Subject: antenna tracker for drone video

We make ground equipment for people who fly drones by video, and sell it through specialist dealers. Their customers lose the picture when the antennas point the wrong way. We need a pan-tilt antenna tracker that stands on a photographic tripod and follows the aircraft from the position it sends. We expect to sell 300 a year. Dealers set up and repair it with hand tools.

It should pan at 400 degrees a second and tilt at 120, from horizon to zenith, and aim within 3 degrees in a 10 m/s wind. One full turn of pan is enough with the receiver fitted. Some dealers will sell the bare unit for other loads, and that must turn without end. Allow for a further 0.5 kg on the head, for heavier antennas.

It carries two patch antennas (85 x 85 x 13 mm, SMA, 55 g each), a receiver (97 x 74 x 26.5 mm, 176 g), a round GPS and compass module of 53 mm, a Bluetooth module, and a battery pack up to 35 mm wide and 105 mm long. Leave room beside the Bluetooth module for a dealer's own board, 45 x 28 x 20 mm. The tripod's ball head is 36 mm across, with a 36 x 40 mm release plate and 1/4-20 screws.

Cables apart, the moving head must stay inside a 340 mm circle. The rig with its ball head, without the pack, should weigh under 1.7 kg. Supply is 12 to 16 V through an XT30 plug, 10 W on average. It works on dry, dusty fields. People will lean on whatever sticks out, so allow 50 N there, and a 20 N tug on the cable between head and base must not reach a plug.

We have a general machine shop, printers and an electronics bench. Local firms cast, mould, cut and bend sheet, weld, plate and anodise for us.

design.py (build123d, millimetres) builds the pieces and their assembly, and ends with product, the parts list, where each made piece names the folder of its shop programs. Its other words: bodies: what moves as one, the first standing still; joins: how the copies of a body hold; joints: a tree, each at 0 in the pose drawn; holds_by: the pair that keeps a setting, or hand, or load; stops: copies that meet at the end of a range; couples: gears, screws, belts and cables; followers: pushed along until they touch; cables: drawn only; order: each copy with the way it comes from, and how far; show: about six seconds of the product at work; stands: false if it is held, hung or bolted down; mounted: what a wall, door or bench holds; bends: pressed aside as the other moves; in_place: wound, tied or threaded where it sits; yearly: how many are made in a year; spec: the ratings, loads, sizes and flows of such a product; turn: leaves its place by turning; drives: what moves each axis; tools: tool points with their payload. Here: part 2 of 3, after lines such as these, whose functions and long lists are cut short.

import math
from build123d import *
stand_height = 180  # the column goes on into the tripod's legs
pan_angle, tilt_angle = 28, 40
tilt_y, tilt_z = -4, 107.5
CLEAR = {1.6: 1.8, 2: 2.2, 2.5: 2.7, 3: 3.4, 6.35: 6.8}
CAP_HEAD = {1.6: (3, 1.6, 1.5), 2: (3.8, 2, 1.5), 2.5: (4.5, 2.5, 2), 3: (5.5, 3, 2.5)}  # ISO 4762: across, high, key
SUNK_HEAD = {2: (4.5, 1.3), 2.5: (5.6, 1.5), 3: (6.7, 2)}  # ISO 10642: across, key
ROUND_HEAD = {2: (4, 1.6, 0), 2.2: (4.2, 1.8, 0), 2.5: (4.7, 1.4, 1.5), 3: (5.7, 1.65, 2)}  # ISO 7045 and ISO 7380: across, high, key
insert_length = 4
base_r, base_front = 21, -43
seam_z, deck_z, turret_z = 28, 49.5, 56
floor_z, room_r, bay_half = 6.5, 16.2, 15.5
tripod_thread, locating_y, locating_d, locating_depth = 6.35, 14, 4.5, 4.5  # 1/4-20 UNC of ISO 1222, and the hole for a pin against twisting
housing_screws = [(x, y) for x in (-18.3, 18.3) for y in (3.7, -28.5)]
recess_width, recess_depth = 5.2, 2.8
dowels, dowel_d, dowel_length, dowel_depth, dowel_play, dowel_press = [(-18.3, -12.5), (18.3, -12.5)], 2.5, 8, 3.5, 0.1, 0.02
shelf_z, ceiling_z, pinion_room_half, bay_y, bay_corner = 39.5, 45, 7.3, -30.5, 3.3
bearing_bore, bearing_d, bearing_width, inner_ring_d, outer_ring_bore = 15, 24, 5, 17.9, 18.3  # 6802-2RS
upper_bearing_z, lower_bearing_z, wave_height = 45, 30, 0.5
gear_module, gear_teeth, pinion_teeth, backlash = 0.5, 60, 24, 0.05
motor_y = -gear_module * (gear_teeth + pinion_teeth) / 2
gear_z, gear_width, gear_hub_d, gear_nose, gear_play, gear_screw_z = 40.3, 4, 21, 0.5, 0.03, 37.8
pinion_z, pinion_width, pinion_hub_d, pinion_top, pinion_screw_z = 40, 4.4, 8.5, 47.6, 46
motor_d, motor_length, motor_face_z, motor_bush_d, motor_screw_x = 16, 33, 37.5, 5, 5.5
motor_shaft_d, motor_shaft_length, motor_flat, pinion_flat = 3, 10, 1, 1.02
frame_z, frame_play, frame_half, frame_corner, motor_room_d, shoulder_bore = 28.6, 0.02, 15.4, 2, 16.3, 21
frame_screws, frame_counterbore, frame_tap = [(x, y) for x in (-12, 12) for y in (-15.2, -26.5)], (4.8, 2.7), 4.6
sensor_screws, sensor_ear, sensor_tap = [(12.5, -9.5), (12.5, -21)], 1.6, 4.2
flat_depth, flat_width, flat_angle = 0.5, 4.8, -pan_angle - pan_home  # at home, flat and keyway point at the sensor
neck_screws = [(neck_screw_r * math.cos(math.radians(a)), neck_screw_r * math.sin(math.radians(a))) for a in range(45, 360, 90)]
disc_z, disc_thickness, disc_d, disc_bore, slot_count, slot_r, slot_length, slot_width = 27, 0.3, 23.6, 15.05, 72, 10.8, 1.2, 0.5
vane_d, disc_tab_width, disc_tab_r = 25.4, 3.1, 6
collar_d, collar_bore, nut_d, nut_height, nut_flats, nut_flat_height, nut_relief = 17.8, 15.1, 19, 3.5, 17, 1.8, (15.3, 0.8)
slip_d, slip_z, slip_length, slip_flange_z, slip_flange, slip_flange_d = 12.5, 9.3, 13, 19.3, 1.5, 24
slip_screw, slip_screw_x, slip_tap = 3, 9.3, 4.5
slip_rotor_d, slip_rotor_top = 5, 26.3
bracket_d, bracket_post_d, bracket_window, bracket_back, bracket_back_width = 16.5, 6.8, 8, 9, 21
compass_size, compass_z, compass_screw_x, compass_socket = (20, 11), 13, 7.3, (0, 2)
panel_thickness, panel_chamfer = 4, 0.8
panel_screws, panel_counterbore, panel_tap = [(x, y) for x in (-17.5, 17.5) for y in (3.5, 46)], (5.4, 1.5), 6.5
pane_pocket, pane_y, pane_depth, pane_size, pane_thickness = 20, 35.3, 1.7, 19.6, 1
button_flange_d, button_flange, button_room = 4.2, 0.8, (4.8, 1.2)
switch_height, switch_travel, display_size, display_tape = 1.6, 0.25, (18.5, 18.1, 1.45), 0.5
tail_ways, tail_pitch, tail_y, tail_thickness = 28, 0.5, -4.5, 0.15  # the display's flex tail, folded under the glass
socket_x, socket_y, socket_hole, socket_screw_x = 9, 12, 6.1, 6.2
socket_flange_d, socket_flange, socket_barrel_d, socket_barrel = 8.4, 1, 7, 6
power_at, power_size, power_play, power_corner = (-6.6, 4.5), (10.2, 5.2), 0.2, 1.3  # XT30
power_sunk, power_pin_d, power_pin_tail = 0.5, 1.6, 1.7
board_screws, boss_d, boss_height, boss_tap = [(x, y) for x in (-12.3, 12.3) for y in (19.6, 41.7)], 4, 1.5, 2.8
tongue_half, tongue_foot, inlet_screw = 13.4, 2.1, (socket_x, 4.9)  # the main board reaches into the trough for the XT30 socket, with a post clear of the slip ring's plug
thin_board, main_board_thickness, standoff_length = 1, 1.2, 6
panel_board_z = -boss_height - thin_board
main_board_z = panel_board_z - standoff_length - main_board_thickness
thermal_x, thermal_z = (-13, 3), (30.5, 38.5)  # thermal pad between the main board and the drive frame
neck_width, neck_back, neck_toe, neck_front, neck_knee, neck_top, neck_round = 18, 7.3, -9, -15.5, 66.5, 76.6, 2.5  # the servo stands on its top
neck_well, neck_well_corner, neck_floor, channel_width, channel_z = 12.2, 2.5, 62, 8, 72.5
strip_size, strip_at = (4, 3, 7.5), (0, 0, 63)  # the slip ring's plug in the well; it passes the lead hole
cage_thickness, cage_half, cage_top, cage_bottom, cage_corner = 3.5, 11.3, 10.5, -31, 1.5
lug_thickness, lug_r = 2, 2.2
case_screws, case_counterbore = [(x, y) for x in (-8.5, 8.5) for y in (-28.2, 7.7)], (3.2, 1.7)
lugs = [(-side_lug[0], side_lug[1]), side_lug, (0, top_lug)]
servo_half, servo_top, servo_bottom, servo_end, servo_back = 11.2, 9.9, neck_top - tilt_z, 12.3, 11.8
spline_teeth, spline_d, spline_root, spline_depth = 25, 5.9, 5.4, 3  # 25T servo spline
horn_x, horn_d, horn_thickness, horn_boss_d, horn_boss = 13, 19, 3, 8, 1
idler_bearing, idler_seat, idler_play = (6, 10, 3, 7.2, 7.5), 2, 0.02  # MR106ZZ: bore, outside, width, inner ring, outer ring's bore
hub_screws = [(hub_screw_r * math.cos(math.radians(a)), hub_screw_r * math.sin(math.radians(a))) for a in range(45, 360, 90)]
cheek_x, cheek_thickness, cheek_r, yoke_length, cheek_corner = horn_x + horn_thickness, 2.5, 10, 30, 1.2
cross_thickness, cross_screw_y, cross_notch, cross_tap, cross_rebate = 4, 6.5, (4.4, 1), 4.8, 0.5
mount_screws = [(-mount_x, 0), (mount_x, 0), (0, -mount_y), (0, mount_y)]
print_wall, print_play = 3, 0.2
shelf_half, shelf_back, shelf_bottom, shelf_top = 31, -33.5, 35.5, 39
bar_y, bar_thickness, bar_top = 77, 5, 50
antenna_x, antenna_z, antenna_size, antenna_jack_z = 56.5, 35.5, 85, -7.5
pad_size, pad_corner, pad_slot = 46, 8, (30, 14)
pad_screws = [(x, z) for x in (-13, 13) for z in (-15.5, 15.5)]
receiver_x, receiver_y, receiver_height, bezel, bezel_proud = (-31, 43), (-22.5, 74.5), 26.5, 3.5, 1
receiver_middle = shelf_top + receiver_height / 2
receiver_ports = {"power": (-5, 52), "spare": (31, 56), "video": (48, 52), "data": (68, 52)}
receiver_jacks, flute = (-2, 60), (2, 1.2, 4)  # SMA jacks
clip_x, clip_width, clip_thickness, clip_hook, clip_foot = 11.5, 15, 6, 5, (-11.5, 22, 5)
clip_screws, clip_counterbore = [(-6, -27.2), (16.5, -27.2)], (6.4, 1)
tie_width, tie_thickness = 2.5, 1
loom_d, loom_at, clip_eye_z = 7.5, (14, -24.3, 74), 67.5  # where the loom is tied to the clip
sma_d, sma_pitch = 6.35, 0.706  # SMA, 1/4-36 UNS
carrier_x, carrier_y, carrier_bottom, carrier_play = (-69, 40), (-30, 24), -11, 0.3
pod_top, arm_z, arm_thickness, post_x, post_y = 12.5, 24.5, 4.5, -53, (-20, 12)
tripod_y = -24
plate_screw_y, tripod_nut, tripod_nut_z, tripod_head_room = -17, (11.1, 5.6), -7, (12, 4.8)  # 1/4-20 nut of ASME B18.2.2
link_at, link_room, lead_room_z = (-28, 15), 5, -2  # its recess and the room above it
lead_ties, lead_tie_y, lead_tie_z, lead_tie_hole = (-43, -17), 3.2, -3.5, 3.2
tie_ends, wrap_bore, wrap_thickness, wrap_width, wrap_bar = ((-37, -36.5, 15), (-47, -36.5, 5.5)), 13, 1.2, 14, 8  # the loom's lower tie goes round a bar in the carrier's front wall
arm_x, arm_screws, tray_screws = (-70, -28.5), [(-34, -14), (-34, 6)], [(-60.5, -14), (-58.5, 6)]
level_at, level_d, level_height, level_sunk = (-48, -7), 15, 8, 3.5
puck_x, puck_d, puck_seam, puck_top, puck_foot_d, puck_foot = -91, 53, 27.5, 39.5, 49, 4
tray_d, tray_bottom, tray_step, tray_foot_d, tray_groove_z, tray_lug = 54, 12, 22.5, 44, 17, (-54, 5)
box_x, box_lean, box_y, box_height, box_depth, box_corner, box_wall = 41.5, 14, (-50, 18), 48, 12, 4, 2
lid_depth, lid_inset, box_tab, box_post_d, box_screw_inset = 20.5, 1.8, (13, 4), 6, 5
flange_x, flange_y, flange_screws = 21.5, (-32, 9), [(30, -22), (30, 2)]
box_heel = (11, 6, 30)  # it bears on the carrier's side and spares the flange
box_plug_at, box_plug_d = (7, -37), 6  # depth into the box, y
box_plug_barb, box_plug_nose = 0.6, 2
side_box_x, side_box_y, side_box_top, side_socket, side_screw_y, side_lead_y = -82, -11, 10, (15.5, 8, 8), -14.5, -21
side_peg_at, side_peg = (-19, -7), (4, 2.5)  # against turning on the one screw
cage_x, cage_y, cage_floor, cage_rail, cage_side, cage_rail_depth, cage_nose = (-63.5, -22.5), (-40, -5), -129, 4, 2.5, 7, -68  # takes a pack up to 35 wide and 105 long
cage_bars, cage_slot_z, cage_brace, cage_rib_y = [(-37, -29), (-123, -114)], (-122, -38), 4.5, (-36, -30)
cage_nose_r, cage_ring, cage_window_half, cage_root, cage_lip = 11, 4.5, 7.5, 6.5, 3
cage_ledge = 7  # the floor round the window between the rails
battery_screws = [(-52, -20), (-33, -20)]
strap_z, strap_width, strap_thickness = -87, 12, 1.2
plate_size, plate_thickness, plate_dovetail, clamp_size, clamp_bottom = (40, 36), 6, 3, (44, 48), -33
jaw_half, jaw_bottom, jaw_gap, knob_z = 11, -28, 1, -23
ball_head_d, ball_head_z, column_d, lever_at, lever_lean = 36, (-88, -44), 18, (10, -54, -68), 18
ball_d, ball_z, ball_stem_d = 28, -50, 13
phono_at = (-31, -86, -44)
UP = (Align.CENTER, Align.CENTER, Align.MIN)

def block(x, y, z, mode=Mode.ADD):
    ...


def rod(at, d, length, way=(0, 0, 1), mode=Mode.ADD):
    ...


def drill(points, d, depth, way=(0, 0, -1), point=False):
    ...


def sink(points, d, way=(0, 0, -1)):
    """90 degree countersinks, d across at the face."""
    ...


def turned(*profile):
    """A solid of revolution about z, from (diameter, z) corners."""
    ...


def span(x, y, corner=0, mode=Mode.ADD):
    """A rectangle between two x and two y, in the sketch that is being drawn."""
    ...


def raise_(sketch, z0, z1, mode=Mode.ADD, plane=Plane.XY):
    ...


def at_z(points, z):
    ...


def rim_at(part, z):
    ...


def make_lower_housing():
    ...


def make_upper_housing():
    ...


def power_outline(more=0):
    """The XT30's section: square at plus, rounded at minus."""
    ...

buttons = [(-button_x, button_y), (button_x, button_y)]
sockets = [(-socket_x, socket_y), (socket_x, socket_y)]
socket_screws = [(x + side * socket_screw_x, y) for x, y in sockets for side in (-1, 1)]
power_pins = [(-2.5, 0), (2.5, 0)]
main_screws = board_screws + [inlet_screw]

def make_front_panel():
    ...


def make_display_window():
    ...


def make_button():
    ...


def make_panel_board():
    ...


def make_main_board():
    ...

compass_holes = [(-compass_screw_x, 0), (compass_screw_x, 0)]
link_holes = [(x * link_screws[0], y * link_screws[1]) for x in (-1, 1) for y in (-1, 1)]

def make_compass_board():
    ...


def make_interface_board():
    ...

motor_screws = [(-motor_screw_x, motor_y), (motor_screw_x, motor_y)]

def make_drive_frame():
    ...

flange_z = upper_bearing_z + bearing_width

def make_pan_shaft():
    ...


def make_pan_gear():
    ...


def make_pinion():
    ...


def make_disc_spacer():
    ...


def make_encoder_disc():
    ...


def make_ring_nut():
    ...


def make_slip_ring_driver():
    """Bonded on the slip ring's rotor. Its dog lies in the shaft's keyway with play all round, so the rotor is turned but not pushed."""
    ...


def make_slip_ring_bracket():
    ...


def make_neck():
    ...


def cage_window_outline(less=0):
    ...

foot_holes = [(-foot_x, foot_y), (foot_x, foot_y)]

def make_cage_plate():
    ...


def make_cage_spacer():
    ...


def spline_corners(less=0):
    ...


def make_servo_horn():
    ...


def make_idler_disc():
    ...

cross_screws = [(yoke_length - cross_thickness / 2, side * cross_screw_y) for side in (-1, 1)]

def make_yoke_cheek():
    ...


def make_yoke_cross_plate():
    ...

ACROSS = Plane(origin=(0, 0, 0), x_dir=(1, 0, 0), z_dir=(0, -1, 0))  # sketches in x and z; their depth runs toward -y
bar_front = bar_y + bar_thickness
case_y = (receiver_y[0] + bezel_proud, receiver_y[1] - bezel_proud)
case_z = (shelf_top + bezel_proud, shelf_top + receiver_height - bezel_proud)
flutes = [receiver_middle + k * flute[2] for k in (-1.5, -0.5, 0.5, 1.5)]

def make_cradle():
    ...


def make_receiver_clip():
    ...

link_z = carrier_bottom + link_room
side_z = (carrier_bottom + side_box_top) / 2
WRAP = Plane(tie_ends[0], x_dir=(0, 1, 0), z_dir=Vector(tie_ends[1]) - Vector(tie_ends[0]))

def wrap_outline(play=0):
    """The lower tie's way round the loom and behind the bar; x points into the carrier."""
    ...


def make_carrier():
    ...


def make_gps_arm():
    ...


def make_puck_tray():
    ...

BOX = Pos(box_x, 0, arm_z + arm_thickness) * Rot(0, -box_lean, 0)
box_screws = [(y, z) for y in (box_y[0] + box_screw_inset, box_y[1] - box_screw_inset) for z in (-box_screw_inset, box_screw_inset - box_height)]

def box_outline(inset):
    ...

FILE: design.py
def make_bluetooth_box():
    middle = -box_height / 2
    with BuildPart() as box:
        raise_(box_outline(0), 0, box_depth, plane=Plane.YZ)
        chamfer(box.faces().sort_by(Axis.X)[0].edges(), 1)
        with BuildSketch(ACROSS.offset(-box_y[1])):  # tabs that guide the lid
            Polygon((box_depth, middle - box_tab[0] / 2 - 2), (box_depth + box_tab[1], middle - box_tab[0] / 2 + 1), (box_depth + box_tab[1], middle + box_tab[0] / 2 - 1), (box_depth, middle + box_tab[0] / 2 + 2), align=None)
        extrude(amount=box_y[1] - box_y[0])
        raise_(box_outline(lid_inset - print_play), box_depth, box_depth + box_tab[1], Mode.SUBTRACT, Plane.YZ)
        with Locations(Rot(0, box_lean, 0)):  # the flange lies level
            with Locations((flange_x - box_x, flange_y[0], -arm_thickness)):
                Box(box_x - flange_x + 2, flange_y[1] - flange_y[0], arm_thickness - 0.5, align=Align.MIN)
            with Locations((carrier_x[1] + print_play - box_x, sum(flange_y) / 2, -arm_thickness)):
                Box(*box_heel, align=(Align.MIN, Align.CENTER, Align.MAX))
        with BuildSketch(mode=Mode.PRIVATE) as room:  # a post stands in each corner
            add(box_outline(lid_inset + box_wall))
            with Locations(*box_screws):
                Circle((box_post_d + 1) / 2, mode=Mode.SUBTRACT)
            fillet(room.vertices(), 1)
        raise_(room.sketch, box_wall, box_depth, Mode.SUBTRACT, Plane.YZ)
        drill([(0, y, z) for y, z in box_screws], CLEAR[2] + 0.3, box_depth, (1, 0, 0))
        drill([(0, y, z) for y, z in box_screws], 4.6, 3, (1, 0, 0))
        drill([(*box_plug_at, -box_height)], box_plug_d, lid_inset + box_wall + 1, (0, 0, 1))
        way = Vector(0, 0, -1).rotate(Axis.Y, box_lean)
        heads = [(BOX.inverse() * Pos(x, y, arm_z + arm_thickness - 0.5)).position for x, y in flange_screws]
        drill(heads, CLEAR[3], arm_thickness, way)
        sink(heads, SUNK_HEAD[3][0], way)
    return box.part


def make_box_lid():
    with BuildPart() as lid:
        raise_(box_outline(lid_inset), 0, lid_depth, plane=Plane.YZ)
        chamfer(lid.faces().sort_by(Axis.X)[-1].edges(), 1.2)
        raise_(box_outline(lid_inset + box_wall), 0, lid_depth - box_wall, Mode.SUBTRACT, Plane.YZ)
        for y, z in box_screws:
            rod((0, y, z), box_post_d, lid_depth - box_wall, (1, 0, 0))
        drill([(0, y, z) for y, z in box_screws], 1.7, 9, (1, 0, 0))
    return lid.part


side_x = (side_box_x + carrier_x[0]) / 2


def make_socket_box():
    with BuildPart() as box:
        with BuildSketch(ACROSS.offset(-side_box_y)):
            span((side_box_x, carrier_x[0]), (carrier_bottom, side_box_top), 1)
        extrude(amount=side_box_y - carrier_y[0])
        with BuildSketch(ACROSS.offset(-carrier_y[0])):
            with Locations((side_x, side_z)):
                SlotOverall(side_socket[0] + print_play, side_socket[1] + print_play, rotation=90)
        extrude(amount=-side_socket[2], mode=Mode.SUBTRACT)
        block((side_x - 3, carrier_x[0]), (carrier_y[0] + side_socket[2] - 2, side_lead_y + 3), (side_z - 2, side_z + 6), Mode.SUBTRACT)  # way for the lead
        drill([(side_box_x, side_screw_y, side_z)], CLEAR[3], carrier_x[0] - side_box_x, (1, 0, 0))
        drill([(carrier_x[0], *side_peg_at)], side_peg[0] + 2 * print_play, side_peg[1] + 0.5, (-1, 0, 0))
    return box.part


def make_battery_cage():
    (left, right), (front, back), t = cage_x, cage_y, cage_rail
    middle, nose = (left + right) / 2, cage_nose + cage_nose_r
    with BuildPart() as cage:
        with BuildSketch(mode=Mode.PRIVATE) as side:
            span(cage_y, (cage_floor, carrier_bottom))
            span((front + cage_rail_depth, back - cage_rail_depth), cage_slot_z, 8, Mode.SUBTRACT)
        raise_(side.sketch, left, left + cage_side, plane=Plane.YZ)
        raise_(side.sketch, right - cage_side, right, plane=Plane.YZ)
        with BuildSketch(ACROSS.offset(-back)):
            for bar in cage_bars:
                span(cage_x, bar)
            Polygon((left + 3, cage_bars[1][1]), (left + 3 + cage_brace, cage_bars[1][1]), (right - 8, cage_bars[0][0]), (right - 8 - cage_brace, cage_bars[0][0]), align=None)
        extrude(amount=t)
        with BuildSketch(mode=Mode.PRIVATE) as floor:  # the pack stands level on it, between the rails
            span(cage_x, cage_y)
            with Locations((middle, nose)):
                Circle(cage_nose_r)
            make_hull()
            span((middle - cage_window_half, middle + cage_window_half), (cage_nose + cage_ring, cage_rib_y[0]), cage_nose_r - cage_ring - 1, Mode.SUBTRACT)
            span((left + cage_ledge, right - cage_ledge), (cage_rib_y[1], back - cage_ledge), 5, Mode.SUBTRACT)
        raise_(floor.sketch, cage_floor, cage_floor + cage_root)
        with BuildSketch(Plane.XY.offset(cage_floor + cage_root)):  # lip at the nose
            add(floor.sketch)
            span(cage_x, (cage_nose, cage_nose + cage_lip), mode=Mode.INTERSECT)
        extrude(amount=cage_lip)
        block(cage_x, cage_y, (carrier_bottom - t, carrier_bottom))
        drill(at_z(battery_screws, carrier_bottom), CLEAR[3], t)
    return cage.part


# Bought units

def ring(bore, d, height):
    with BuildPart() as piece:
        rod((0, 0, 0), d, height)
        drill([(0, 0, height)], bore, height)
    return piece.part


def outer_ring(bore, d, width):
    with BuildPart() as piece:
        turned((bore, 0), (d - 0.6, 0), (d, 0.3), (d, width - 0.3), (d - 0.6, width), (bore, width))
    return piece.part


def make_pan_motor():
    with BuildPart() as motor:
        rod((0, 0, 0), motor_d, 13, (0, 0, -1))
        rod((0, 0, 0), motor_d - 0.4, motor_length, (0, 0, -1))
        rod((0, 0, 0), motor_bush_d - 0.04, 1.5)
        for side in (-1, 1):
            block((side * 4.5, side * 5), (-1, 1), (-motor_length - 2, -motor_length))
        drill([(0, 0, 1.5)], motor_shaft_d + 0.04, 8)
        drill([(-motor_screw_x, 0, 0), (motor_screw_x, 0, 0)], 2, 4)
    return motor.part


def make_pan_motor_shaft():
    with BuildPart() as shaft:
        rod((0, 0, -6.4), motor_shaft_d - 0.02, motor_shaft_length + 6.4)
        block((motor_flat, 2), (-2, 2), (2, motor_shaft_length), Mode.SUBTRACT)
    return shaft.part


def make_encoder_sensor():
    with BuildPart() as sensor:
        block((nut_d / 2 + 0.4, 15), (-6.5, 2), (disc_z - 2, frame_z))
        block((10, 15), (sensor_screws[1][1] - 2.5, -6.5), (frame_z - sensor_ear, frame_z))
        drill([(0, 0, disc_z + disc_thickness + 0.4)], vane_d + 1, disc_thickness + 0.8)
        drill(at_z(sensor_screws, frame_z), CLEAR[2], sensor_ear)
    return sensor.part


def make_slip_ring():
    with BuildPart() as body:
        rod((0, 0, slip_z), slip_d, slip_length)
        rod((0, 0, slip_flange_z), slip_flange_d, slip_flange)
        drill([(side * slip_screw_x, 0, slip_flange_z + slip_flange) for side in (-1, 1)], CLEAR[slip_screw], slip_flange)
        drill([(0, 0, slip_z + slip_length)], slip_rotor_d + 0.1, slip_length - 3)
    return body.part


def make_slip_ring_rotor():
    with BuildPart() as rotor:
        rod((0, 0, slip_rotor_top), slip_rotor_d, slip_rotor_top - slip_z - 3.1, (0, 0, -1))
    return rotor.part


def make_strip_plug():
    with BuildPart() as plug:
        Box(*strip_size, align=UP)
    return plug.part


def make_thermal_pad():
    with BuildPart() as pad:  # as fitted, squeezed by a fifth
        block(thermal_x, (base_front - main_board_z, bay_y), thermal_z)
    return pad.part


def make_display():
    """The glass lies on foam tape; its tail folds back under it, and is soldered to the board there."""
    half, edge = (tail_ways + 2) * tail_pitch / 2, display_size[1] / 2
    with BuildPart() as display:
        with Locations((0, 0, display_tape)):
            Box(*display_size, align=UP)
        block((-half, half), (tail_y + 3, edge - 1), (0, display_tape))
        with BuildSketch(Plane.YZ):
            span((-edge - 0.9, tail_y + 1), (0, tail_thickness))
            span((-edge - 0.9, -edge), (0, 2 * display_tape + tail_thickness))
        extrude(amount=half, both=True)
    return display.part


def make_tact_switch():
    with BuildPart() as switch:
        Box(5.2, 5.2, 1, align=UP)
        drill([(0, 0, 1)], 2.1, 0.5)
    return switch.part


def make_tact_switch_plunger():
    with BuildPart() as plunger:
        rod((0, 0, 0.5 + switch_travel), 2, switch_height - 0.5 - switch_travel)
    return plunger.part


def make_panel_socket():
    with BuildPart() as socket:
        with BuildSketch():
            Circle(socket_flange_d / 2)
            with Locations((-socket_screw_x, 0), (socket_screw_x, 0)):
                Circle(2.1)
            make_hull()
        extrude(amount=socket_flange)
        rod((0, 0, 0), socket_barrel_d, socket_barrel)
        rod((0, 0, 0), socket_hole - 0.1, panel_thickness + 2.5, (0, 0, -1))
        drill([(0, 0, socket_barrel)], 5.4, 4.5)
        block((-0.5, 0.5), (-2.8, -2), (1, socket_barrel))  # key
        with Locations((0, 0, 1)), PolarLocations(1.5, 5, start_angle=90):
            Cylinder(0.25, 4, align=UP)
        drill([(side * socket_screw_x, 0, socket_flange) for side in (-1, 1)], CLEAR[1.6], socket_flange)
    return socket.part


def make_panel_plug():
    with BuildPart() as plug:
        turned((0, 1.5), (5.44, 1.5), (5.44, socket_barrel), (socket_barrel_d + 0.04, socket_barrel), (socket_barrel_d + 0.04, 3), (8.8, 3), (8.8, 9), (7.6, 9.5), (7.6, 15), (8.2, 15), (8.2, 18), (5, 21), (0, 21))
        block((-0.55, 0.55), (-2.8, -1.95), (1, socket_barrel), Mode.SUBTRACT)
        with Locations((0, 0, 1)), PolarLocations(1.5, 5, start_angle=90):
            Cylinder(0.26, 4.2, align=UP, mode=Mode.SUBTRACT)
    return plug.part


def make_power_socket():
    """It stands on the main board, and the panel's cut-out steadies its mouth, which lies on z = 0."""
    foot = main_board_z + main_board_thickness - panel_thickness + power_sunk
    with BuildPart() as socket:
        raise_(power_outline(), foot, 0)
        raise_(power_outline(-1.2), -5.5, 0, Mode.SUBTRACT)
        for x, y in power_pins:
            rod((x, y, -5.5), 2, 4.5)
            rod((x, y, foot), power_pin_d, power_pin_tail, (0, 0, -1))
    return socket.part


def make_power_plug():
    with BuildPart() as plug:
        raise_(power_outline(-1.16), -5.5, 0)
        raise_(power_outline(), 0, 7.5)
        drill(at_z(power_pins, -5.5), 2.02, 5, (0, 0, 1))
    return plug.part


def make_standoff(length):
    with BuildPart() as standoff:
        with BuildSketch():
            RegularPolygon(2, 6, major_radius=False)
        extrude(amount=length)
        rod((0, 0, 0), 2, 3, (0, 0, -1))
        drill([(0, 0, length)], 2, 4)
    return standoff.part


def make_tilt_servo():
    """x across the case, y up from the output, z along the output."""
    half = neck_width / 2
    with BuildPart() as servo:
        with BuildSketch():
            span((-servo_half, servo_half), (servo_bottom, servo_top), 1)
        extrude(amount=half, both=True)
        raise_(cage_window_outline(0.3), -servo_back, servo_end)
        block((servo_half, servo_half + 1.8), (-5, -2), (-7.5, -2.5))  # grommet of the lead
        rod((0, 0, 0), idler_bearing[0], horn_x + idler_seat, (0, 0, -1))  # the solid stub on which the idler's bearing floats
        drill([(0, 0, servo_end)], spline_d + 0.2, 8)
        drill(at_z(case_screws, half), 1.6, 4.5)
        drill(at_z(case_screws, -half), 1.6, 4.5, (0, 0, 1))
    return servo.part


def make_tilt_servo_output():
    with BuildPart() as output:
        rod((0, 0, servo_end - 7.9), spline_d + 0.15, 8.1)
        with BuildSketch(Plane.XY.offset(servo_end)):
            Polygon(*spline_corners(0.04), align=None)
        extrude(amount=horn_x + spline_depth - servo_end)
        drill([(0, 0, horn_x + spline_depth)], 2.5, 6)
    return output.part


antenna_case_screws = [(x, y) for x in (-27, 27) for y in (-27, 27)]


def antenna_outline(size):
    """A square whose sides are drawn in a little."""
    corners = [(x * size / 2, y * size / 2) for x, y in ((1, 1), (-1, 1), (-1, -1), (1, -1))]
    with BuildSketch() as outline:
        with BuildLine():
            for start, end in zip(corners, corners[1:] + corners[:1]):
                SagittaArc(start, end, size / 60)
        make_face()
        fillet(outline.vertices(), size / 22)
    return outline.sketch


def make_antenna_case():
    with BuildPart() as case:
        levels = [(0, pad_size + 2), (4.5, antenna_size - 1), (5, antenna_size), (7.5, antenna_size), (13, antenna_size - 12)]
        loft([Plane.XY.offset(z) * antenna_outline(size) for z, size in levels], ruled=True)
        raise_(antenna_outline(antenna_size - 7), 5, 9, Mode.SUBTRACT)
        for at in at_z(antenna_case_screws, 0):
            rod(at, 8, 3)
        corner = antenna_size / math.sqrt(2)
        for angle in range(0, 360, 90):
            with BuildSketch(Plane.XZ.rotated((0, 0, 45 + angle))):  # a rib from each boss to its corner
                Polygon((0.6 * corner, 0), (corner - 4, 3.2), (corner - 4, 4.8), (0.6 * corner, 4.8), align=None)
            extrude(amount=0.6, both=True)
            with Locations(Rot(0, 0, angle)), Locations(*[(antenna_size / 2 - 2.2, y, 3) for y in (-18, 18)]):  # windows of the cover's catches
                Box(1.2, 5, 1.7, align=UP, mode=Mode.SUBTRACT)
        drill(at_z(antenna_case_screws, 0), 4.4, 2, (0, 0, 1))
        drill(at_z(pad_screws, 0), 3, 4.2, (0, 0, 1))
        drill([(0, antenna_jack_z, 0)], 4, 5, (0, 0, 1))
    return case.part


def make_antenna_patch():
    with BuildPart() as patch:
        raise_(antenna_outline(antenna_size - 7.1), 5, 6.6)
    return patch.part


def make_antenna_rivet():
    with BuildPart() as rivet:
        turned((0, 0.6), (3, 0.6), (4.2, 1.2), (4.2, 2), (0, 2))
        for size in ((2.4, 0.6), (0.6, 2.4)):
            Box(*size, 1.4, align=UP, mode=Mode.SUBTRACT)
    return rivet.part


def make_antenna_jack():
    with BuildPart() as jack:
        turned((0, 5), (0, -27), (sma_d, -27), (sma_d, -19), (5, -19), (5, -13), (7.5, -13), (7.5, -7), (9, -7), (9, -3), (12, -3), (12, 0), (4, 0), (4, 5))
    return jack.part


def make_sma_plug():
    """The jack's end lies on z = 0."""
    with BuildPart() as plug:
        with BuildSketch(Plane.XY.offset(-5)):
            RegularPolygon(4, 6, major_radius=False)
        extrude(amount=8)
        turned((0, 0), (6.5, 0), (6.5, 8), (4, 9), (4, 17), (0, 17))
        drill([(0, 0, 0)], sma_d, 5)
    return plug.part


def receiver_section(less):
    with BuildSketch() as section:
        span((receiver_y[0] + less, receiver_y[1] - less), (shelf_top + less, shelf_top + receiver_height - less), 4 - less)
    return section.sketch


def make_receiver():
    left, right = receiver_x
    with BuildPart() as receiver:
        raise_(receiver_section(bezel_proud), left + bezel, right - bezel, plane=Plane.YZ)
        for z in flutes:
            for y, way in zip(case_y, (1, -1)):
                block((left + bezel, right - bezel), (y, y + way * flute[1]), (z - flute[0] / 2, z + flute[0] / 2), Mode.SUBTRACT)
        raise_(receiver_section(2), left + 0.5, right - 0.5, plane=Plane.YZ)
        for y, z in receiver_ports.values():
            rod((left, y, z), 8, 1, (1, 0, 0))
            drill([(left, y, z)], 3.6, 10, (1, 0, 0))
        rod((left - 1.5, *receiver_ports["spare"]), 11, 2.5, (1, 0, 0))  # shell of the dock socket
        drill([(left - 1.5, *receiver_ports["spare"])], 9.4, 2, (1, 0, 0))
        rod((left - 1, -13, 57), 3.5, 2, (1, 0, 0))  # channel button
        for y in receiver_jacks:
            rod((right - 1, y, receiver_middle), sma_d, 9, (1, 0, 0))
    return receiver.part


def make_receiver_bezel():
    with BuildPart() as rim:
        raise_(receiver_section(0) - receiver_section(2), 0, bezel, plane=Plane.YZ)
    return rim.part


def make_jack_plug():
    with BuildPart() as plug:
        turned((0, -9), (3.56, -9), (3.56, 0), (8.5, 0), (8.5, 13), (6, 16), (4.5, 21), (0, 21))
    return plug.part


def make_inline_plug():
    with BuildPart() as plug:
        raise_(power_outline(), 0, 20)
    return plug.part


def make_servo_plug():
    with BuildPart() as plug:
        Box(8, 2.6, 14, align=UP)  # three pins at 2.54
        with Locations((0, 0, 10)):
            Box(10, 4, 17, align=UP)
    return plug.part


def make_lead_plug(ways):
    with BuildPart() as plug:
        Box(1.25 * ways + 2, 4.5, 16, align=UP)
    return plug.part


def make_phono_socket():
    with BuildPart() as socket:
        turned((0, 0), (0, -37), (11.5, -37), (12.5, -30), (12.5, -22), (9, -15), (7.5, 0))
        for k in range(5):
            with Locations((0, 0, -2.5 - 2.5 * k)):
                Cylinder(6, 0.9, mode=Mode.SUBTRACT)
                Cylinder(2.9, 0.9)
        with Locations((0, 0, -34)), PolarLocations(6.6, 8):  # flutes of the grip
            Cylinder(1, 12, align=UP, mode=Mode.SUBTRACT)
    return socket.part


def make_phono_sleeve():
    return ring(6.5, 8.3, 7)  # IEC 60603-11


def make_video_plug():
    with BuildPart() as plug:
        turned((0, 0), (8, 0), (8, 5), (7, 6), (4.5, 15), (0, 15))
        for k in range(4):
            with Locations((0, 0, 7 + 2 * k)):
                Cylinder(4, 0.7, mode=Mode.SUBTRACT)
                Cylinder(1.9, 0.7)
    return plug.part


def make_loom_tie():
    with BuildPart() as tie:
        raise_(wrap_outline(), 0, wrap_width)
    return tie.part


def make_clip_tie():
    """Through the clip's eye and round the loom, in the head's x and z."""
    x, _, z = loom_at
    with BuildSketch(mode=Mode.PRIVATE) as held:
        span((clip_x - clip_width / 2, clip_x + clip_width / 2), (clip_eye_z, case_z[1] + clip_thickness))
        with Locations((x, z)):
            Circle(loom_d / 2)
        make_hull()
    with BuildPart() as tie:
        with BuildSketch(ACROSS):
            offset(held.sketch, tie_thickness)
            with Locations((x, z + loom_d / 2 + 1.5)):
                RectangleRounded(4.5, 3, 0.6)  # its head
            add(held.sketch, mode=Mode.SUBTRACT)
        extrude(amount=tie_width / 2, both=True)
    return tie.part


def make_lead_tie():
    y, t = lead_tie_y, tie_thickness
    with BuildPart() as tie:
        with BuildSketch(Plane.YZ):
            span((y - t / 2, carrier_y[1] + t), (carrier_bottom - t, lead_tie_z + t), t)
            span((y + t / 2, carrier_y[1]), (carrier_bottom, lead_tie_z), mode=Mode.SUBTRACT)
        extrude(amount=tie_width / 2, both=True)
    return tie.part


def make_tripod_nut():
    with BuildPart() as nut:
        with BuildSketch():
            RegularPolygon(tripod_nut[0] / 2, 6, major_radius=False)
            Circle(tripod_thread / 2, mode=Mode.SUBTRACT)
        extrude(amount=tripod_nut[1])
    return nut.part


def make_inline_fuse():
    with BuildPart() as fuse:
        Box(8.6, 3.8, 15, align=UP)
    return fuse.part


def make_gps_puck():
    r = puck_d / 2
    with BuildPart() as puck:
        with BuildSketch(Plane.XZ):
            with BuildLine():
                Polyline((r, puck_seam + 1), (r, puck_seam), (puck_foot_d / 2, puck_seam), (puck_foot_d / 2, puck_seam - puck_foot), (0, puck_seam - puck_foot), (0, puck_top), (r - 12, puck_top))
                TangentArc((r, puck_seam + 1), (r - 12, puck_top), tangent=(0, 1))
            make_face()
        revolve(axis=Axis.Z)
        with BuildSketch(Plane.XY.offset(puck_top)):  # seam of the cap
            Circle(r - 12.5)
            Circle(r - 13.1, mode=Mode.SUBTRACT)
        extrude(amount=-0.5, mode=Mode.SUBTRACT)
        with Locations((0, -r - 10, puck_seam + 8)):  # the scallop round the niche
            Sphere(13, mode=Mode.SUBTRACT)
        with BuildSketch(ACROSS.offset(r - 3)):  # the niche where the lead leaves
            with Locations((0, puck_seam + 5)):
                SlotOverall(9, 8, rotation=90)
        extrude(amount=5, mode=Mode.SUBTRACT)
        rod((0, 4 - r, puck_seam + 3.5), 4.5, 3.5, (0, -1, 0))
    return puck.part


def make_spirit_level():
    with BuildPart() as level:
        Cylinder(level_d / 2, level_height, align=UP)
        chamfer(rim_at(level, level_height), 0.5)
    return level.part


def make_bluetooth_module():
    with BuildPart() as module:
        block((0, 2.6), (-18.5, 18.5), (-8, 8))
        block((2.6, 4.6), (-9, 18), (-6.5, 6.5))
    return module.part


def make_box_plug():
    wall = lid_inset + box_wall + print_play
    with BuildPart() as plug:
        turned((0, wall + box_plug_nose), (0, -11), (4.5, -11), (7.5, -5), (8, 0), (box_plug_d - print_play, 0), (box_plug_d - print_play, wall),
               (box_plug_d + 2 * box_plug_barb, wall), (box_plug_d - 1, wall + box_plug_nose))
    return plug.part


def make_side_socket():
    with BuildPart() as socket:
        with BuildSketch():
            SlotOverall(*side_socket[:2], rotation=90)
        extrude(amount=-side_socket[2])
        with BuildSketch():
            SlotOverall(side_socket[0] - 2, side_socket[1] - 2, rotation=90)
        extrude(amount=-5, mode=Mode.SUBTRACT)
    return socket.part


def make_side_plug():
    with BuildPart() as plug:
        with BuildSketch():
            SlotOverall(side_socket[0] - 1.96, side_socket[1] - 1.96, rotation=90)
        extrude(amount=-5)
        with BuildSketch():
            SlotOverall(side_socket[0] - 0.5, side_socket[1] - 0.5, rotation=90)
        with BuildSketch(Plane.XY.offset(12)):
            with Locations((0, 3)):
                SlotOverall(6, 5, rotation=90)
        loft()
    return plug.part


def make_strap():
    with BuildPart() as strap:
        with BuildSketch(mode=Mode.PRIVATE) as wrapped:
            span(cage_x, cage_y)
            with Locations((0, tripod_y)):
                Circle(ball_head_d / 2)
            make_hull()
        raise_(offset(wrapped.sketch, strap_thickness + 0.02, mode=Mode.PRIVATE) - offset(wrapped.sketch, 0.02, mode=Mode.PRIVATE), 0, strap_width)
    return strap.part


plate_bottom = carrier_bottom - plate_thickness


def plate_section():
    """The dovetail, in y and z."""
    half, neck = plate_size[1] / 2, plate_size[1] / 2 - plate_dovetail
    with BuildSketch() as section:
        Polygon((-half, plate_bottom), (half, plate_bottom), (neck, plate_bottom + plate_dovetail), (neck, carrier_bottom), (-neck, carrier_bottom), (-neck, plate_bottom + plate_dovetail), align=None)
    return section.sketch


def make_release_plate():
    with BuildPart() as plate:
        raise_(plate_section(), -plate_size[0] / 2, plate_size[0] / 2, plane=Plane.YZ)
        drill([(0, plate_screw_y - tripod_y, carrier_bottom)], CLEAR[tripod_thread], plate_thickness)
        drill([(0, plate_screw_y - tripod_y, plate_bottom)], tripod_head_room[0], 4, (0, 0, 1))
    return plate.part


def make_ball_head():
    """The body with the ball's socket. The lever locks the ball through a cup inside."""
    (bottom, top), d, lever = ball_head_z, ball_head_d, (lever_at[0], lever_at[1] - tripod_y, lever_at[2])
    with BuildPart() as head:
        turned((0, bottom - 5), (column_d + 4, bottom - 5), (column_d + 4, bottom), (d - 2, bottom), (d, bottom + 1), (d, top - 3), (d - 2, top - 1), (d - 6, top), (0, top))
        with Locations((0, 0, ball_z)):
            Sphere(ball_d / 2 + 0.03, mode=Mode.SUBTRACT)
        rod((lever[0], 0, lever[2]), 10, -lever[1] - 5, (0, -1, 0))
        drill([(lever[0], lever[1] + 5, lever[2])], 6, 10, (0, 1, 0))
        drill([(0, 0, bottom - 5)], column_d, 5, (0, 0, 1))
    return head.part


clamp_front, clamp_top, jaw_back = -clamp_size[1] / 2, carrier_bottom - 2, -plate_size[1] / 2 - 1


def make_ball_head_clamp():
    """Ball, stem and clamp. The plate hooks under the rear lip, between two end stops."""
    stop = plate_size[0] / 2 + 0.2
    with BuildPart() as clamp:
        with BuildSketch(Plane.XY.offset(clamp_bottom)):
            RectangleRounded(*clamp_size, 6)
        extrude(amount=clamp_top - clamp_bottom)
        fillet(rim_at(clamp, clamp_bottom), 4.5)
        raise_(plate_section(), -stop, stop, Mode.SUBTRACT, Plane.YZ)
        block((-stop, stop), (clamp_front, 0), (plate_bottom, clamp_top), Mode.SUBTRACT)
        block((-jaw_half - 0.2, jaw_half + 0.2), (clamp_front, jaw_back + jaw_gap), (jaw_bottom, plate_bottom), Mode.SUBTRACT)
        drill([(0, jaw_back + jaw_gap, knob_z)], 6, 10, (0, 1, 0))
        rod((0, 0, ball_z), ball_stem_d, clamp_bottom - ball_z)
        with Locations((0, 0, ball_z)):
            Sphere(ball_d / 2)
    return clamp.part


def make_clamp_jaw():
    with BuildPart() as jaw:
        block((-jaw_half, jaw_half), (clamp_front, jaw_back), (jaw_bottom, clamp_top))
        block((-jaw_half, jaw_half), (jaw_back, jaw_back + jaw_gap), (jaw_bottom, jaw_bottom + 1.5))  # the heel that it rocks on
        with BuildSketch(Plane.YZ):
            Polygon((jaw_back, plate_bottom + 0.5), (jaw_back + 1.5, plate_bottom + 0.5), (jaw_back + 3.7, plate_bottom + 2.7), (jaw_back + 3.7, clamp_top), (jaw_back, clamp_top), align=None)
        extrude(amount=jaw_half, both=True)
        drill([(0, clamp_front, knob_z)], 6.4, clamp_size[1] / 2, (0, 1, 0))
    return jaw.part


def make_clamp_knob():
    with BuildPart() as knob:
        turned((0, -14), (6, -14), (6, 0), (19, 0), (19, 3.5), (18, 4), (14, 4), (14, 7.5), (13, 8), (0, 8))
    return knob.part


def make_ball_head_lever():
    with BuildPart() as lever:
        with BuildSketch():
            Circle(7.5)
            with Locations((1, 23)):
                RectangleRounded(12, 9, 3)
            make_hull()
        extrude(amount=5, both=True)
        chamfer(rim_at(lever, 5), 1.5)
        with BuildSketch(Plane.XY.offset(5)):  # the hollow in the grip
            with Locations((0.7, 15.5)):
                SlotOverall(17, 7, rotation=88)
        extrude(amount=-2, mode=Mode.SUBTRACT)
        drill([(0, 0, 5)], 7, 2)
        rod((0, 0, 3), 5, 1.5)
        rod((0, 0, -5), 6, 8, (0, 0, -1))  # locking screw
    return lever.part


def make_tripod_column():
    return ring(column_d - 3, column_d, stand_height + ball_head_z[0])


def key_socket(top, key, depth):
    with BuildSketch(Plane.XY.offset(top)) as recess:
        if key:
            RegularPolygon(key / 2, 6, major_radius=False)
        else:
            Rectangle(2.2, 0.5)
            Rectangle(0.5, 2.2)
    extrude(recess.sketch, amount=-depth, mode=Mode.SUBTRACT)


def cap_screw(m, length, head=None):
    d, height, key = head or CAP_HEAD[m]
    with BuildPart() as screw:
        turned((0, -length), (0.8 * m, -length), (m, 0.1 * m - length), (m, 0), (d, 0), (d, 0.9 * height), (d - 0.2 * height, height), (0, height))
        key_socket(height, key, 0.55 * height)
    return screw.part


def round_screw(m, length):
    d, height, key = ROUND_HEAD[m]
    with BuildPart() as screw:
        turned((0, -length), (0.8 * m, -length), (m, 0.1 * m - length), (m, 0), (d, 0), (d, height), (0, height))
        fillet(rim_at(screw, height), 0.6 * height)
        key_socket(height, key, 0.6 * height)
    return screw.part


def sunk_screw(m, length):
    d, key = SUNK_HEAD[m]
    with BuildPart() as screw:
        turned((0, -length), (0.8 * m, -length), (m, 0.1 * m - length), (m, (m - d) / 2), (d, 0), (0, 0))
        key_socket(0, key, 0.4 * m)
    return screw.part


def set_screw(m, length):
    with BuildPart() as screw:
        turned((0, -length), (0.75 * m, -length), (m, 0.12 * m - length), (m, 0), (0, 0))
        key_socket(0, m / 2, 1.1)
    return screw.part


def insert(m, length=insert_length, d=None):
    with BuildPart() as piece:
        rod((0, 0, -length), d or m + 1, length)
        drill([(0, 0, 0)], m, length)
    return piece.part


def make_dowel():
    with BuildPart() as pin:
        Cylinder(dowel_d / 2, dowel_length, align=UP)
        chamfer(pin.edges().filter_by(GeomType.CIRCLE), 0.2)
    return pin.part


# Where the pieces lie

BASE = Pos(0, 0, stand_height)
PANEL = BASE * Pos(0, base_front, 0) * Rot(90, 0, 0)
PAN = BASE * Rot(0, 0, pan_angle)
AXLE = PAN * Pos(0, tilt_y, tilt_z)
HEAD = AXLE * Rot(tilt_angle, 0, 0)
GEAR = PAN * Rot(0, 0, flat_angle)
gear_ratio = gear_teeth / pinion_teeth
PINION = BASE * Pos(0, motor_y, 0) * Rot(0, 0, -90 + 180 / pinion_teeth - gear_ratio * (pan_angle + flat_angle + 90))
LID = BASE * BOX * Pos(box_depth, 0, 0)
FLIP = Rot(180, 0, 0)


def facing(at, way, x_dir=None):
    return Plane(at, x_dir=x_dir, z_dir=way).location


def sideways(side, x):
    """On the tilt axis, x out to that side, with z pointing outward and y up."""
    return facing((side * x, 0, 0), (side, 0, 0), (0, side, 0))


def cheek_place(side, x):
    """The same, with x toward the antennas."""
    return HEAD * facing((side * x, 0, 0), (side, 0, 0), (0, 1, 0))


def world(frame, point):
    return [round(v, 3) for v in (frame * Pos(*point)).position]


def way_of(frame, way):
    return [round(b - a, 5) for a, b in zip((frame * Pos(0, 0, 0)).position, (frame * Pos(*way)).position)]


SIDES = (-1, 1)
PLATES = [AXLE * sideways(side, neck_width / 2) for side in SIDES]
CHEEKS = [cheek_place(side, cheek_x) for side in SIDES]
CROSS = HEAD * Pos(0, yoke_length, 0) * Rot(90, 0, 0)
ANTENNAS = [HEAD * facing((side * antenna_x, bar_front, antenna_z), (0, 1, 0), (-1, 0, 0)) for side in SIDES]
COMPASS = BASE * facing((0, bracket_back, compass_z), (0, 1, 0), (-1, 0, 0))
LINK = BASE * Pos(*link_at, link_z) * Rot(0, 180, 0)
SIDE_SOCKET = BASE * Pos(side_x, carrier_y[0], side_z) * Rot(90, 0, 0)
POWER = PANEL * Pos(*power_at, panel_thickness - power_sunk)
TRIPOD_HEAD = BASE * Pos(0, tripod_y, 0)
plug_ports = ("power", "video", "data")
inline_ends, servo_plug_ends = ((-16, 33, 68), (4, 28, 68)), ((22, -33, 10), (27, -47, 35))
video_plug_ends, fuse_ends = ((-39, -47.5, 4), (-31.5, -58.5, -3.5)), ((-49.5, -52, -13.5), (-56.2, -56.5, -26.1))
branch_plug_ends = (-60, -51, -4.5), (-67, -57, -22.5)  # in the receiver's supply, from the loom to the splice
loom_plug_ends = [((30, -34, -15.5), (30, -7, -15.5)), ((-71, -10, -30), (-71, -35, -20))]  # one is turned round, so that they can't be swapped
gps_plug_ends, box_lead_ends = ((-43, 32, 8), (-31, 33, -3)), ((-49, -6, 3.5), (-42.7, 8.7, 3.5))  # the socket's lead is 40 longer, folded in the carrier, so that its pair can be drawn out
button_play = boss_height + button_room[1] - button_flange - switch_height


def along(frame, ends, up=(0, 0, 1)):
    way = Vector(ends[1]) - Vector(ends[0])
    return frame * facing(ends[0], way, way.cross(Vector(up)))


if __name__ == "__main__":
    tripod_screw = (11, 4, 4)  # head: across, high, key
    pan_inner, pan_outer = ring(bearing_bore, inner_ring_d, bearing_width), outer_ring(outer_ring_bore, bearing_d, bearing_width)
    pan_m2x4, pan_m2x5, pan_m2x8 = round_screw(2, 4), round_screw(2, 5), round_screw(2, 8)
    cap_m16x5, button_m3x8, sunk_m3x8 = cap_screw(1.6, 5), round_screw(3, 8), sunk_screw(3, 8)
    insert_m2, insert_m3 = insert(2, 3), insert(3)
    dowel, standoff, button, switch, plunger = make_dowel(), make_standoff(standoff_length), make_button(), make_tact_switch(), make_tact_switch_plunger()

    panel_socket, panel_plug, cage_plate, cage_spacer, cheek = make_panel_socket(), make_panel_plug(), make_cage_plate(), make_cage_spacer(), make_yoke_cheek()
    antenna_case, antenna_patch, antenna_rivet, antenna_jack = make_antenna_case(), make_antenna_patch(), make_antenna_rivet(), make_antenna_jack()
    sma_plug, jack_plug, receiver_bezel, lead_tie = make_sma_plug(), make_jack_plug(), make_receiver_bezel(), make_lead_tie()
    assembly = Compound(children=[
        BASE * make_lower_housing(),  # Lower housing-1
        BASE * make_upper_housing(),  # Upper housing-1
        *[BASE * Pos(x, y, seam_z + dowel_depth - dowel_length) * dowel for x, y in dowels],  # Dowel
        *[BASE * Pos(x, y, recess_depth) * FLIP * cap_screw(2.5, 30) for x, y in housing_screws],  # Housing screw
        BASE * Pos(0, 0, flange_z) * ring(shoulder_bore - 0.5, bearing_d - 0.3, wave_height),  # Wave washer-1
        *[BASE * Pos(0, 0, z) * pan_outer for z in (upper_bearing_z, lower_bearing_z)],  # Pan bearing outer ring
        *[PAN * Pos(0, 0, z) * pan_inner for z in (upper_bearing_z, lower_bearing_z)],  # Pan bearing inner ring
        PAN * make_pan_shaft(),  # Pan shaft-1
        GEAR * make_pan_gear(),  # Pan gear-1
        GEAR * facing((bearing_bore / 2 - flat_depth + 3, 0, gear_screw_z), (1, 0, 0)) * set_screw(3, 3),  # Gear set screw-1
        PAN * Pos(0, 0, disc_z + disc_thickness) * make_disc_spacer(),  # Disc spacer-1
        GEAR * Pos(0, 0, disc_z) * make_encoder_disc(),  # Encoder disc-1
        PAN * Pos(0, 0, disc_z - nut_height) * make_ring_nut(),  # Ring nut-1
        BASE * make_drive_frame(),  # Drive frame-1
        *[BASE * Pos(x, y, frame_z + frame_counterbore[1]) * FLIP * cap_screw(2.5, 12) for x, y in frame_screws],  # Frame screw
        BASE * Pos(0, motor_y, motor_face_z) * make_pan_motor(),  # Pan motor-1
        PINION * Pos(0, 0, motor_face_z) * make_pan_motor_shaft(),  # Pan motor shaft-1
        *[BASE * Pos(x, y, shelf_z) * sunk_screw(2, 5) for x, y in motor_screws],  # Motor screw
        PINION * make_pinion(),  # Pinion-1
        PINION * facing((motor_flat + 3, 0, pinion_screw_z), (1, 0, 0)) * set_screw(2, 3),  # Pinion set screw-1
        BASE * make_thermal_pad(),  # Thermal pad-1
        BASE * make_encoder_sensor(),  # Encoder sensor-1
        *[BASE * Pos(x, y, frame_z - sensor_ear) * FLIP * pan_m2x5 for x, y in sensor_screws],  # Sensor screw
        BASE * Pos(0, 0, floor_z) * make_slip_ring_bracket(),  # Slip ring bracket-1
        BASE * make_slip_ring(),  # Slip ring-1
        PAN * make_slip_ring_rotor(),  # Slip ring rotor-1
        GEAR * make_slip_ring_driver(),  # Slip ring driver-1
        *[BASE * Pos(side * slip_screw_x, 0, slip_flange_z + slip_flange) * round_screw(slip_screw, 18) for side in SIDES],  # Slip ring screw
        COMPASS * make_compass_board(),  # Compass board-1
        *[COMPASS * Pos(x, y) * insert_m2 for x, y in compass_holes],  # Compass insert
        *[COMPASS * Pos(x, y, thin_board) * pan_m2x4 for x, y in compass_holes],  # Compass screw
        PANEL * make_front_panel(),  # Front panel-1
        *[PANEL * Pos(x, y, panel_thickness - panel_counterbore[1]) * cap_screw(2.5, 8) for x, y in panel_screws],  # Panel screw
        PANEL * Pos(0, pane_y, pane_depth - pane_thickness) * make_display_window(),  # Display window-1
        PANEL * Pos(0, pane_y, -boss_height) * make_display(),  # Display-1
        *[PANEL * Pos(x, y, button_room[1] - button_flange) * button for x, y in buttons],  # Button
        *[PANEL * Pos(x, y, -boss_height) * switch for x, y in buttons],  # Tact switch
        *[PANEL * Pos(x, y, -boss_height) * plunger for x, y in buttons],  # Tact switch plunger
        *[PANEL * Pos(x, y, panel_thickness) * panel_socket for x, y in sockets],  # Panel socket
        *[PANEL * Pos(x, y, panel_thickness + socket_flange) * cap_screw(1.6, 4) for x, y in socket_screws],  # Socket screw
        *[PANEL * Pos(x, y, panel_thickness) * panel_plug for x, y in sockets],  # Panel plug
        POWER * make_power_socket(),  # Power socket-1
        POWER * make_power_plug(),  # Power plug-1
        PANEL * Pos(0, 0, panel_board_z) * make_panel_board(),  # Panel board-1
        *[PANEL * Pos(x, y, panel_board_z) * FLIP * standoff for x, y in board_screws],  # Standoff
        PANEL * Pos(*inlet_screw, -boss_height) * FLIP * make_standoff(standoff_length + thin_board),  # Inlet standoff-1
        PANEL * Pos(0, 0, main_board_z) * make_main_board(),  # Main board-1
        *[PANEL * Pos(x, y, main_board_z) * FLIP * pan_m2x4 for x, y in main_screws],  # Board screw
        PAN * make_neck(),  # Neck-1
        *[PAN * Pos(x, y, neck_floor) * cap_screw(2, 8) for x, y in neck_screws],  # Neck screw
        PAN * Pos(*strip_at) * make_strip_plug(),  # Servo plug-1
        *[place * cage_plate for place in PLATES],  # Cage plate
        *[PLATES[1] * Pos(x, y, -neck_width) * cage_spacer for x, y in lugs],  # Cage spacer
        *[place * Pos(x, y, lug_thickness) * cap_m16x5 for place in PLATES for x, y in lugs],  # Spacer screw
        *[place * Pos(x, y, cage_thickness - case_counterbore[1]) * cap_m16x5 for place in PLATES for x, y in case_screws],  # Servo screw
        *[place * Pos(x, y, cage_thickness) * pan_m2x8 for place in PLATES for x, y in foot_holes],  # Cage screw
        AXLE * sideways(-1, 0) * make_tilt_servo(),  # Tilt servo-1
        cheek_place(-1, 0) * make_tilt_servo_output(),  # Tilt servo output-1
        cheek_place(-1, horn_x) * make_servo_horn(),  # Servo horn-1
        cheek_place(-1, cheek_x + horn_boss) * round_screw(2.5, 6),  # Horn screw-1
        cheek_place(1, horn_x) * make_idler_disc(),  # Idler disc-1
        cheek_place(1, horn_x + idler_seat - idler_bearing[2]) * outer_ring(idler_bearing[4], *idler_bearing[1:3]),  # Idler bearing outer ring-1
        cheek_place(1, horn_x + idler_seat - idler_bearing[2]) * ring(idler_bearing[0], idler_bearing[3], idler_bearing[2]),  # Idler bearing inner ring-1
        *[place * cheek for place in CHEEKS],  # Yoke cheek
        *[place * Pos(x, y, cheek_thickness) * pan_m2x5 for place in CHEEKS for x, y in hub_screws],  # Hub screw
        CROSS * make_yoke_cross_plate(),  # Yoke cross plate-1
        *[place * Pos(x, y, cheek_thickness - cross_notch[1]) * pan_m2x5 for place in CHEEKS for x, y in cross_screws],  # Cheek screw
        HEAD * make_cradle(),  # Cradle-1
        *[CROSS * Pos(x, y) * insert(2.5) for x, y in mount_screws],  # Cradle insert
        *[CROSS * Pos(x, y, cross_thickness) * sunk_screw(2.5, 8) for x, y in mount_screws],  # Cradle screw
        *[place * antenna_case for place in ANTENNAS],  # Antenna case
        *[place * antenna_patch for place in ANTENNAS],  # Antenna patch
        *[place * Pos(x, y) * antenna_rivet for place in ANTENNAS for x, y in antenna_case_screws],  # Antenna rivet
        *[place * Pos(0, antenna_jack_z) * antenna_jack for place in ANTENNAS],  # Antenna jack
        *[place * Pos(x, y, -bar_thickness) * FLIP * button_m3x8 for place in ANTENNAS for x, y in pad_screws],  # Antenna screw
        *[place * Pos(0, antenna_jack_z, -27) * FLIP * sma_plug for place in ANTENNAS],  # SMA plug
        *[HEAD * facing((receiver_x[1] + 8, y, receiver_middle), (1, 0, 0)) * sma_plug for y in receiver_jacks],  # SMA plug
        HEAD * make_receiver(),  # Receiver-1
        *[HEAD * Pos(x, 0, 0) * receiver_bezel for x in (receiver_x[0], receiver_x[1] - bezel)],  # Receiver bezel
        *[HEAD * facing((receiver_x[0], *receiver_ports[port]), (-1, 0, 0)) * jack_plug for port in plug_ports],  # Jack plug
        along(HEAD, inline_ends) * make_inline_plug(),  # Inline plug-1
        along(HEAD, servo_plug_ends) * make_servo_plug(),  # Payload plug-1
        HEAD * make_receiver_clip(),  # Receiver clip-1
        HEAD * Pos(0, loom_at[1], 0) * make_clip_tie(),  # Clip tie-1
        *[HEAD * Pos(x, y, shelf_top) * FLIP * insert_m3 for x, y in clip_screws],  # Clip insert
        *[HEAD * Pos(x, y, shelf_bottom + clip_counterbore[1]) * FLIP * round_screw(3, 6) for x, y in clip_screws],  # Clip screw
        BASE * make_carrier(),  # Carrier-1
        BASE * Pos(0, 0, carrier_bottom + tripod_head_room[1]) * FLIP * cap_screw(tripod_thread, 12.7, tripod_screw),  # Tripod screw-1
        BASE * Pos(0, plate_screw_y, tripod_nut_z) * make_tripod_nut(),  # Tripod nut-1
        *[BASE * Pos(x, y, arm_z) * insert_m3 for x, y in arm_screws + flange_screws],  # Carrier insert
        *[BASE * Pos(x, y, carrier_bottom) * FLIP * insert_m3 for x, y in battery_screws],  # Carrier insert
        BASE * facing((carrier_x[0], side_screw_y, side_z), (-1, 0, 0)) * insert_m3,  # Carrier insert
        LINK * make_interface_board(),  # Interface board-1
        *[LINK * Pos(x, y) * insert_m2 for x, y in link_holes],  # Interface insert
        *[LINK * Pos(x, y, thin_board) * pan_m2x4 for x, y in link_holes],  # Interface screw
        *[BASE * Pos(x, 0, 0) * lead_tie for x in lead_ties],  # Lead tie
        BASE * make_gps_arm(),  # GPS arm-1
        *[BASE * Pos(x, y, arm_z + arm_thickness) * sunk_m3x8 for x, y in arm_screws],  # Arm screw
        *[BASE * Pos(x, y, arm_z) * FLIP * insert_m3 for x, y in tray_screws],  # Arm insert
        BASE * Pos(*level_at, arm_z + arm_thickness - level_sunk) * make_spirit_level(),  # Spirit level-1
        BASE * Pos(puck_x, 0, 0) * make_puck_tray(),  # Puck tray-1
        *[BASE * Pos(x, y, arm_z - tray_lug[1]) * FLIP * button_m3x8 for x, y in tray_screws],  # Tray screw
        BASE * Pos(puck_x, 0, 0) * make_gps_puck(),  # GPS puck-1
        BASE * BOX * make_bluetooth_box(),  # Bluetooth box-1
        *[BASE * Pos(x, y, arm_z + arm_thickness - 0.5) * sunk_m3x8 for x, y in flange_screws],  # Box screw
        LID * make_box_lid(),  # Box lid-1
        *[BASE * BOX * facing((3, y, z), (-1, 0, 0)) * round_screw(2.2, 16) for y, z in box_screws],  # Lid screw
        BASE * BOX * Pos(box_wall, sum(box_y) / 2, -box_height / 2) * make_bluetooth_module(),  # Bluetooth module-1
        BASE * BOX * Pos(*box_plug_at, -box_height) * make_box_plug(),  # Box grommet-1
        BASE * make_socket_box(),  # Socket box-1
        BASE * facing((side_box_x, side_screw_y, side_z), (-1, 0, 0)) * round_screw(3, 16),  # Socket box screw-1
        SIDE_SOCKET * make_side_socket(),  # Side socket-1
        SIDE_SOCKET * make_side_plug(),  # Side plug-1
        BASE * make_battery_cage(),  # Battery cage-1
        *[BASE * Pos(x, y, carrier_bottom - cage_rail) * FLIP * button_m3x8 for x, y in battery_screws],  # Battery cage screw
        BASE * Pos(0, 0, strap_z) * make_strap(),  # Strap-1
        TRIPOD_HEAD * make_release_plate(),  # Release plate-1
        BASE * Pos(0, plate_screw_y, plate_bottom + 4) * FLIP * cap_screw(tripod_thread, 11.1, tripod_screw),  # Plate screw-1
        TRIPOD_HEAD * make_ball_head(),  # Ball head-1
        TRIPOD_HEAD * make_ball_head_clamp(),  # Ball head clamp-1
        TRIPOD_HEAD * make_clamp_jaw(),  # Clamp jaw-1
        TRIPOD_HEAD * facing((0, clamp_front, knob_z), (0, -1, 0)) * make_clamp_knob(),  # Clamp knob-1
        BASE * Pos(*lever_at) * Rot(90, 0, -lever_lean) * make_ball_head_lever(),  # Ball head lever-1
        Pos(0, tripod_y, 0) * make_tripod_column(),  # Tripod column-1
        BASE * Pos(*phono_at) * make_phono_socket(),  # Phono socket-1
        BASE * Pos(*phono_at) * Pos(0, 0, -44) * make_phono_sleeve(),  # Phono sleeve-1
        along(BASE, video_plug_ends) * make_video_plug(),  # Video plug-1
        BASE * WRAP.location * make_loom_tie(),  # Loom tie-1
        along(BASE, fuse_ends) * make_inline_fuse(),  # Receiver fuse-1
        along(BASE, branch_plug_ends) * make_inline_plug(),  # Branch plug-1
        *[along(BASE, ends) * make_servo_plug() for ends in loom_plug_ends],  # Loom plug
        along(BASE, gps_plug_ends, (0, 1, 0)) * make_lead_plug(6),  # GPS lead plug-1
        along(BASE, box_lead_ends) * make_lead_plug(4),  # Box lead plug-1
    ])


# Cables

def cable(d, finish, *runs, start=None, end=None):
    """Runs are (body, frame, points); start and end are the ways in which the cable leaves and arrives, in the first and last frame."""
    stations = [(body, Vector(world(frame, point))) for body, frame, points in runs for point in points]
    through = []
    for k, (body, at) in enumerate(stations):
        way = Vector()
        if k:
            way += (at - stations[k - 1][1]).normalized()
        if k < len(stations) - 1:
            way += (stations[k + 1][1] - at).normalized()
        through.append([body, list(at), list(way.normalized())])
    if start:
        through[0][2] = way_of(runs[0][1], start)
    if end:
        through[-1][2] = way_of(runs[-1][1], end)
    return {"d": d, "finish": finish, "through": through}


def twisted(d, finishes, body, frame, points, lay=45):
    """Wires laid round one another along a way, one turn in each lay."""
    way = Edge.make_spline([Vector(p) for p in points])
    steps, radius = round(4 * way.length / lay), d / 2 / math.sin(math.pi / len(finishes))
    strands, across = [[] for _ in finishes], Vector(0.3, 0.5, 0.8)
    for k in range(steps + 1):
        at, ahead = way @ (k / steps), way % (k / steps)
        across = (across - ahead * across.dot(ahead)).normalized()
        for n, strand in enumerate(strands):
            strand.append(tuple(at + across.rotate(Axis((0, 0, 0), ahead), 90 * k + 360 * n / len(finishes)) * radius))
    return [cable(d, finish, (body, frame, strand)) for finish, strand in zip(finishes, strands)]


def ribbon(d, finishes, points):
    """Wires side by side inside the base; they begin in a row along x."""
    points, across, rows = [Vector(p) for p in points], Vector(1, 0, 0), []
    for k, at in enumerate(points):
        ahead = (points[min(k + 1, len(points) - 1)] - points[max(k - 1, 0)]).normalized()
        across = (across - ahead * across.dot(ahead)).normalized()
        rows.append([tuple(at + across * (d + 0.1) * (n - (len(finishes) - 1) / 2)) for n in range(len(finishes))])
    return [cable(d, finish, ("base", BASE, wire)) for finish, wire in zip(finishes, zip(*rows))]


X, Y, Z, NX, NY, NZ = (1, 0, 0), (0, 1, 0), (0, 0, 1), (-1, 0, 0), (0, -1, 0), (0, 0, -1)
RED, BROWN, AMBER, YELLOW, GREEN = "#d02028 rubber", "#7a3a28 rubber", "#e87420 rubber", "#e8d820 rubber", "#20a070 rubber"
JET, BRAID, WHITE = "black rubber", "#1c1a1a fabric", "#f0e0d8 rubber"
SLIP_WIRES, SENSOR_WIRES, SOCKET_WIRES = (BROWN, RED, YELLOW, BROWN, RED, AMBER), (RED, YELLOW, GREEN, JET), (RED, YELLOW, GREEN, JET, WHITE)
main_back = base_front - main_board_z  # y of the main board's side that faces the motor
main_front = main_back - main_board_thickness
plug_mouth, plug_middle = 2.3, 0.8  # where the wires enter a plug: below its middle, and above the board
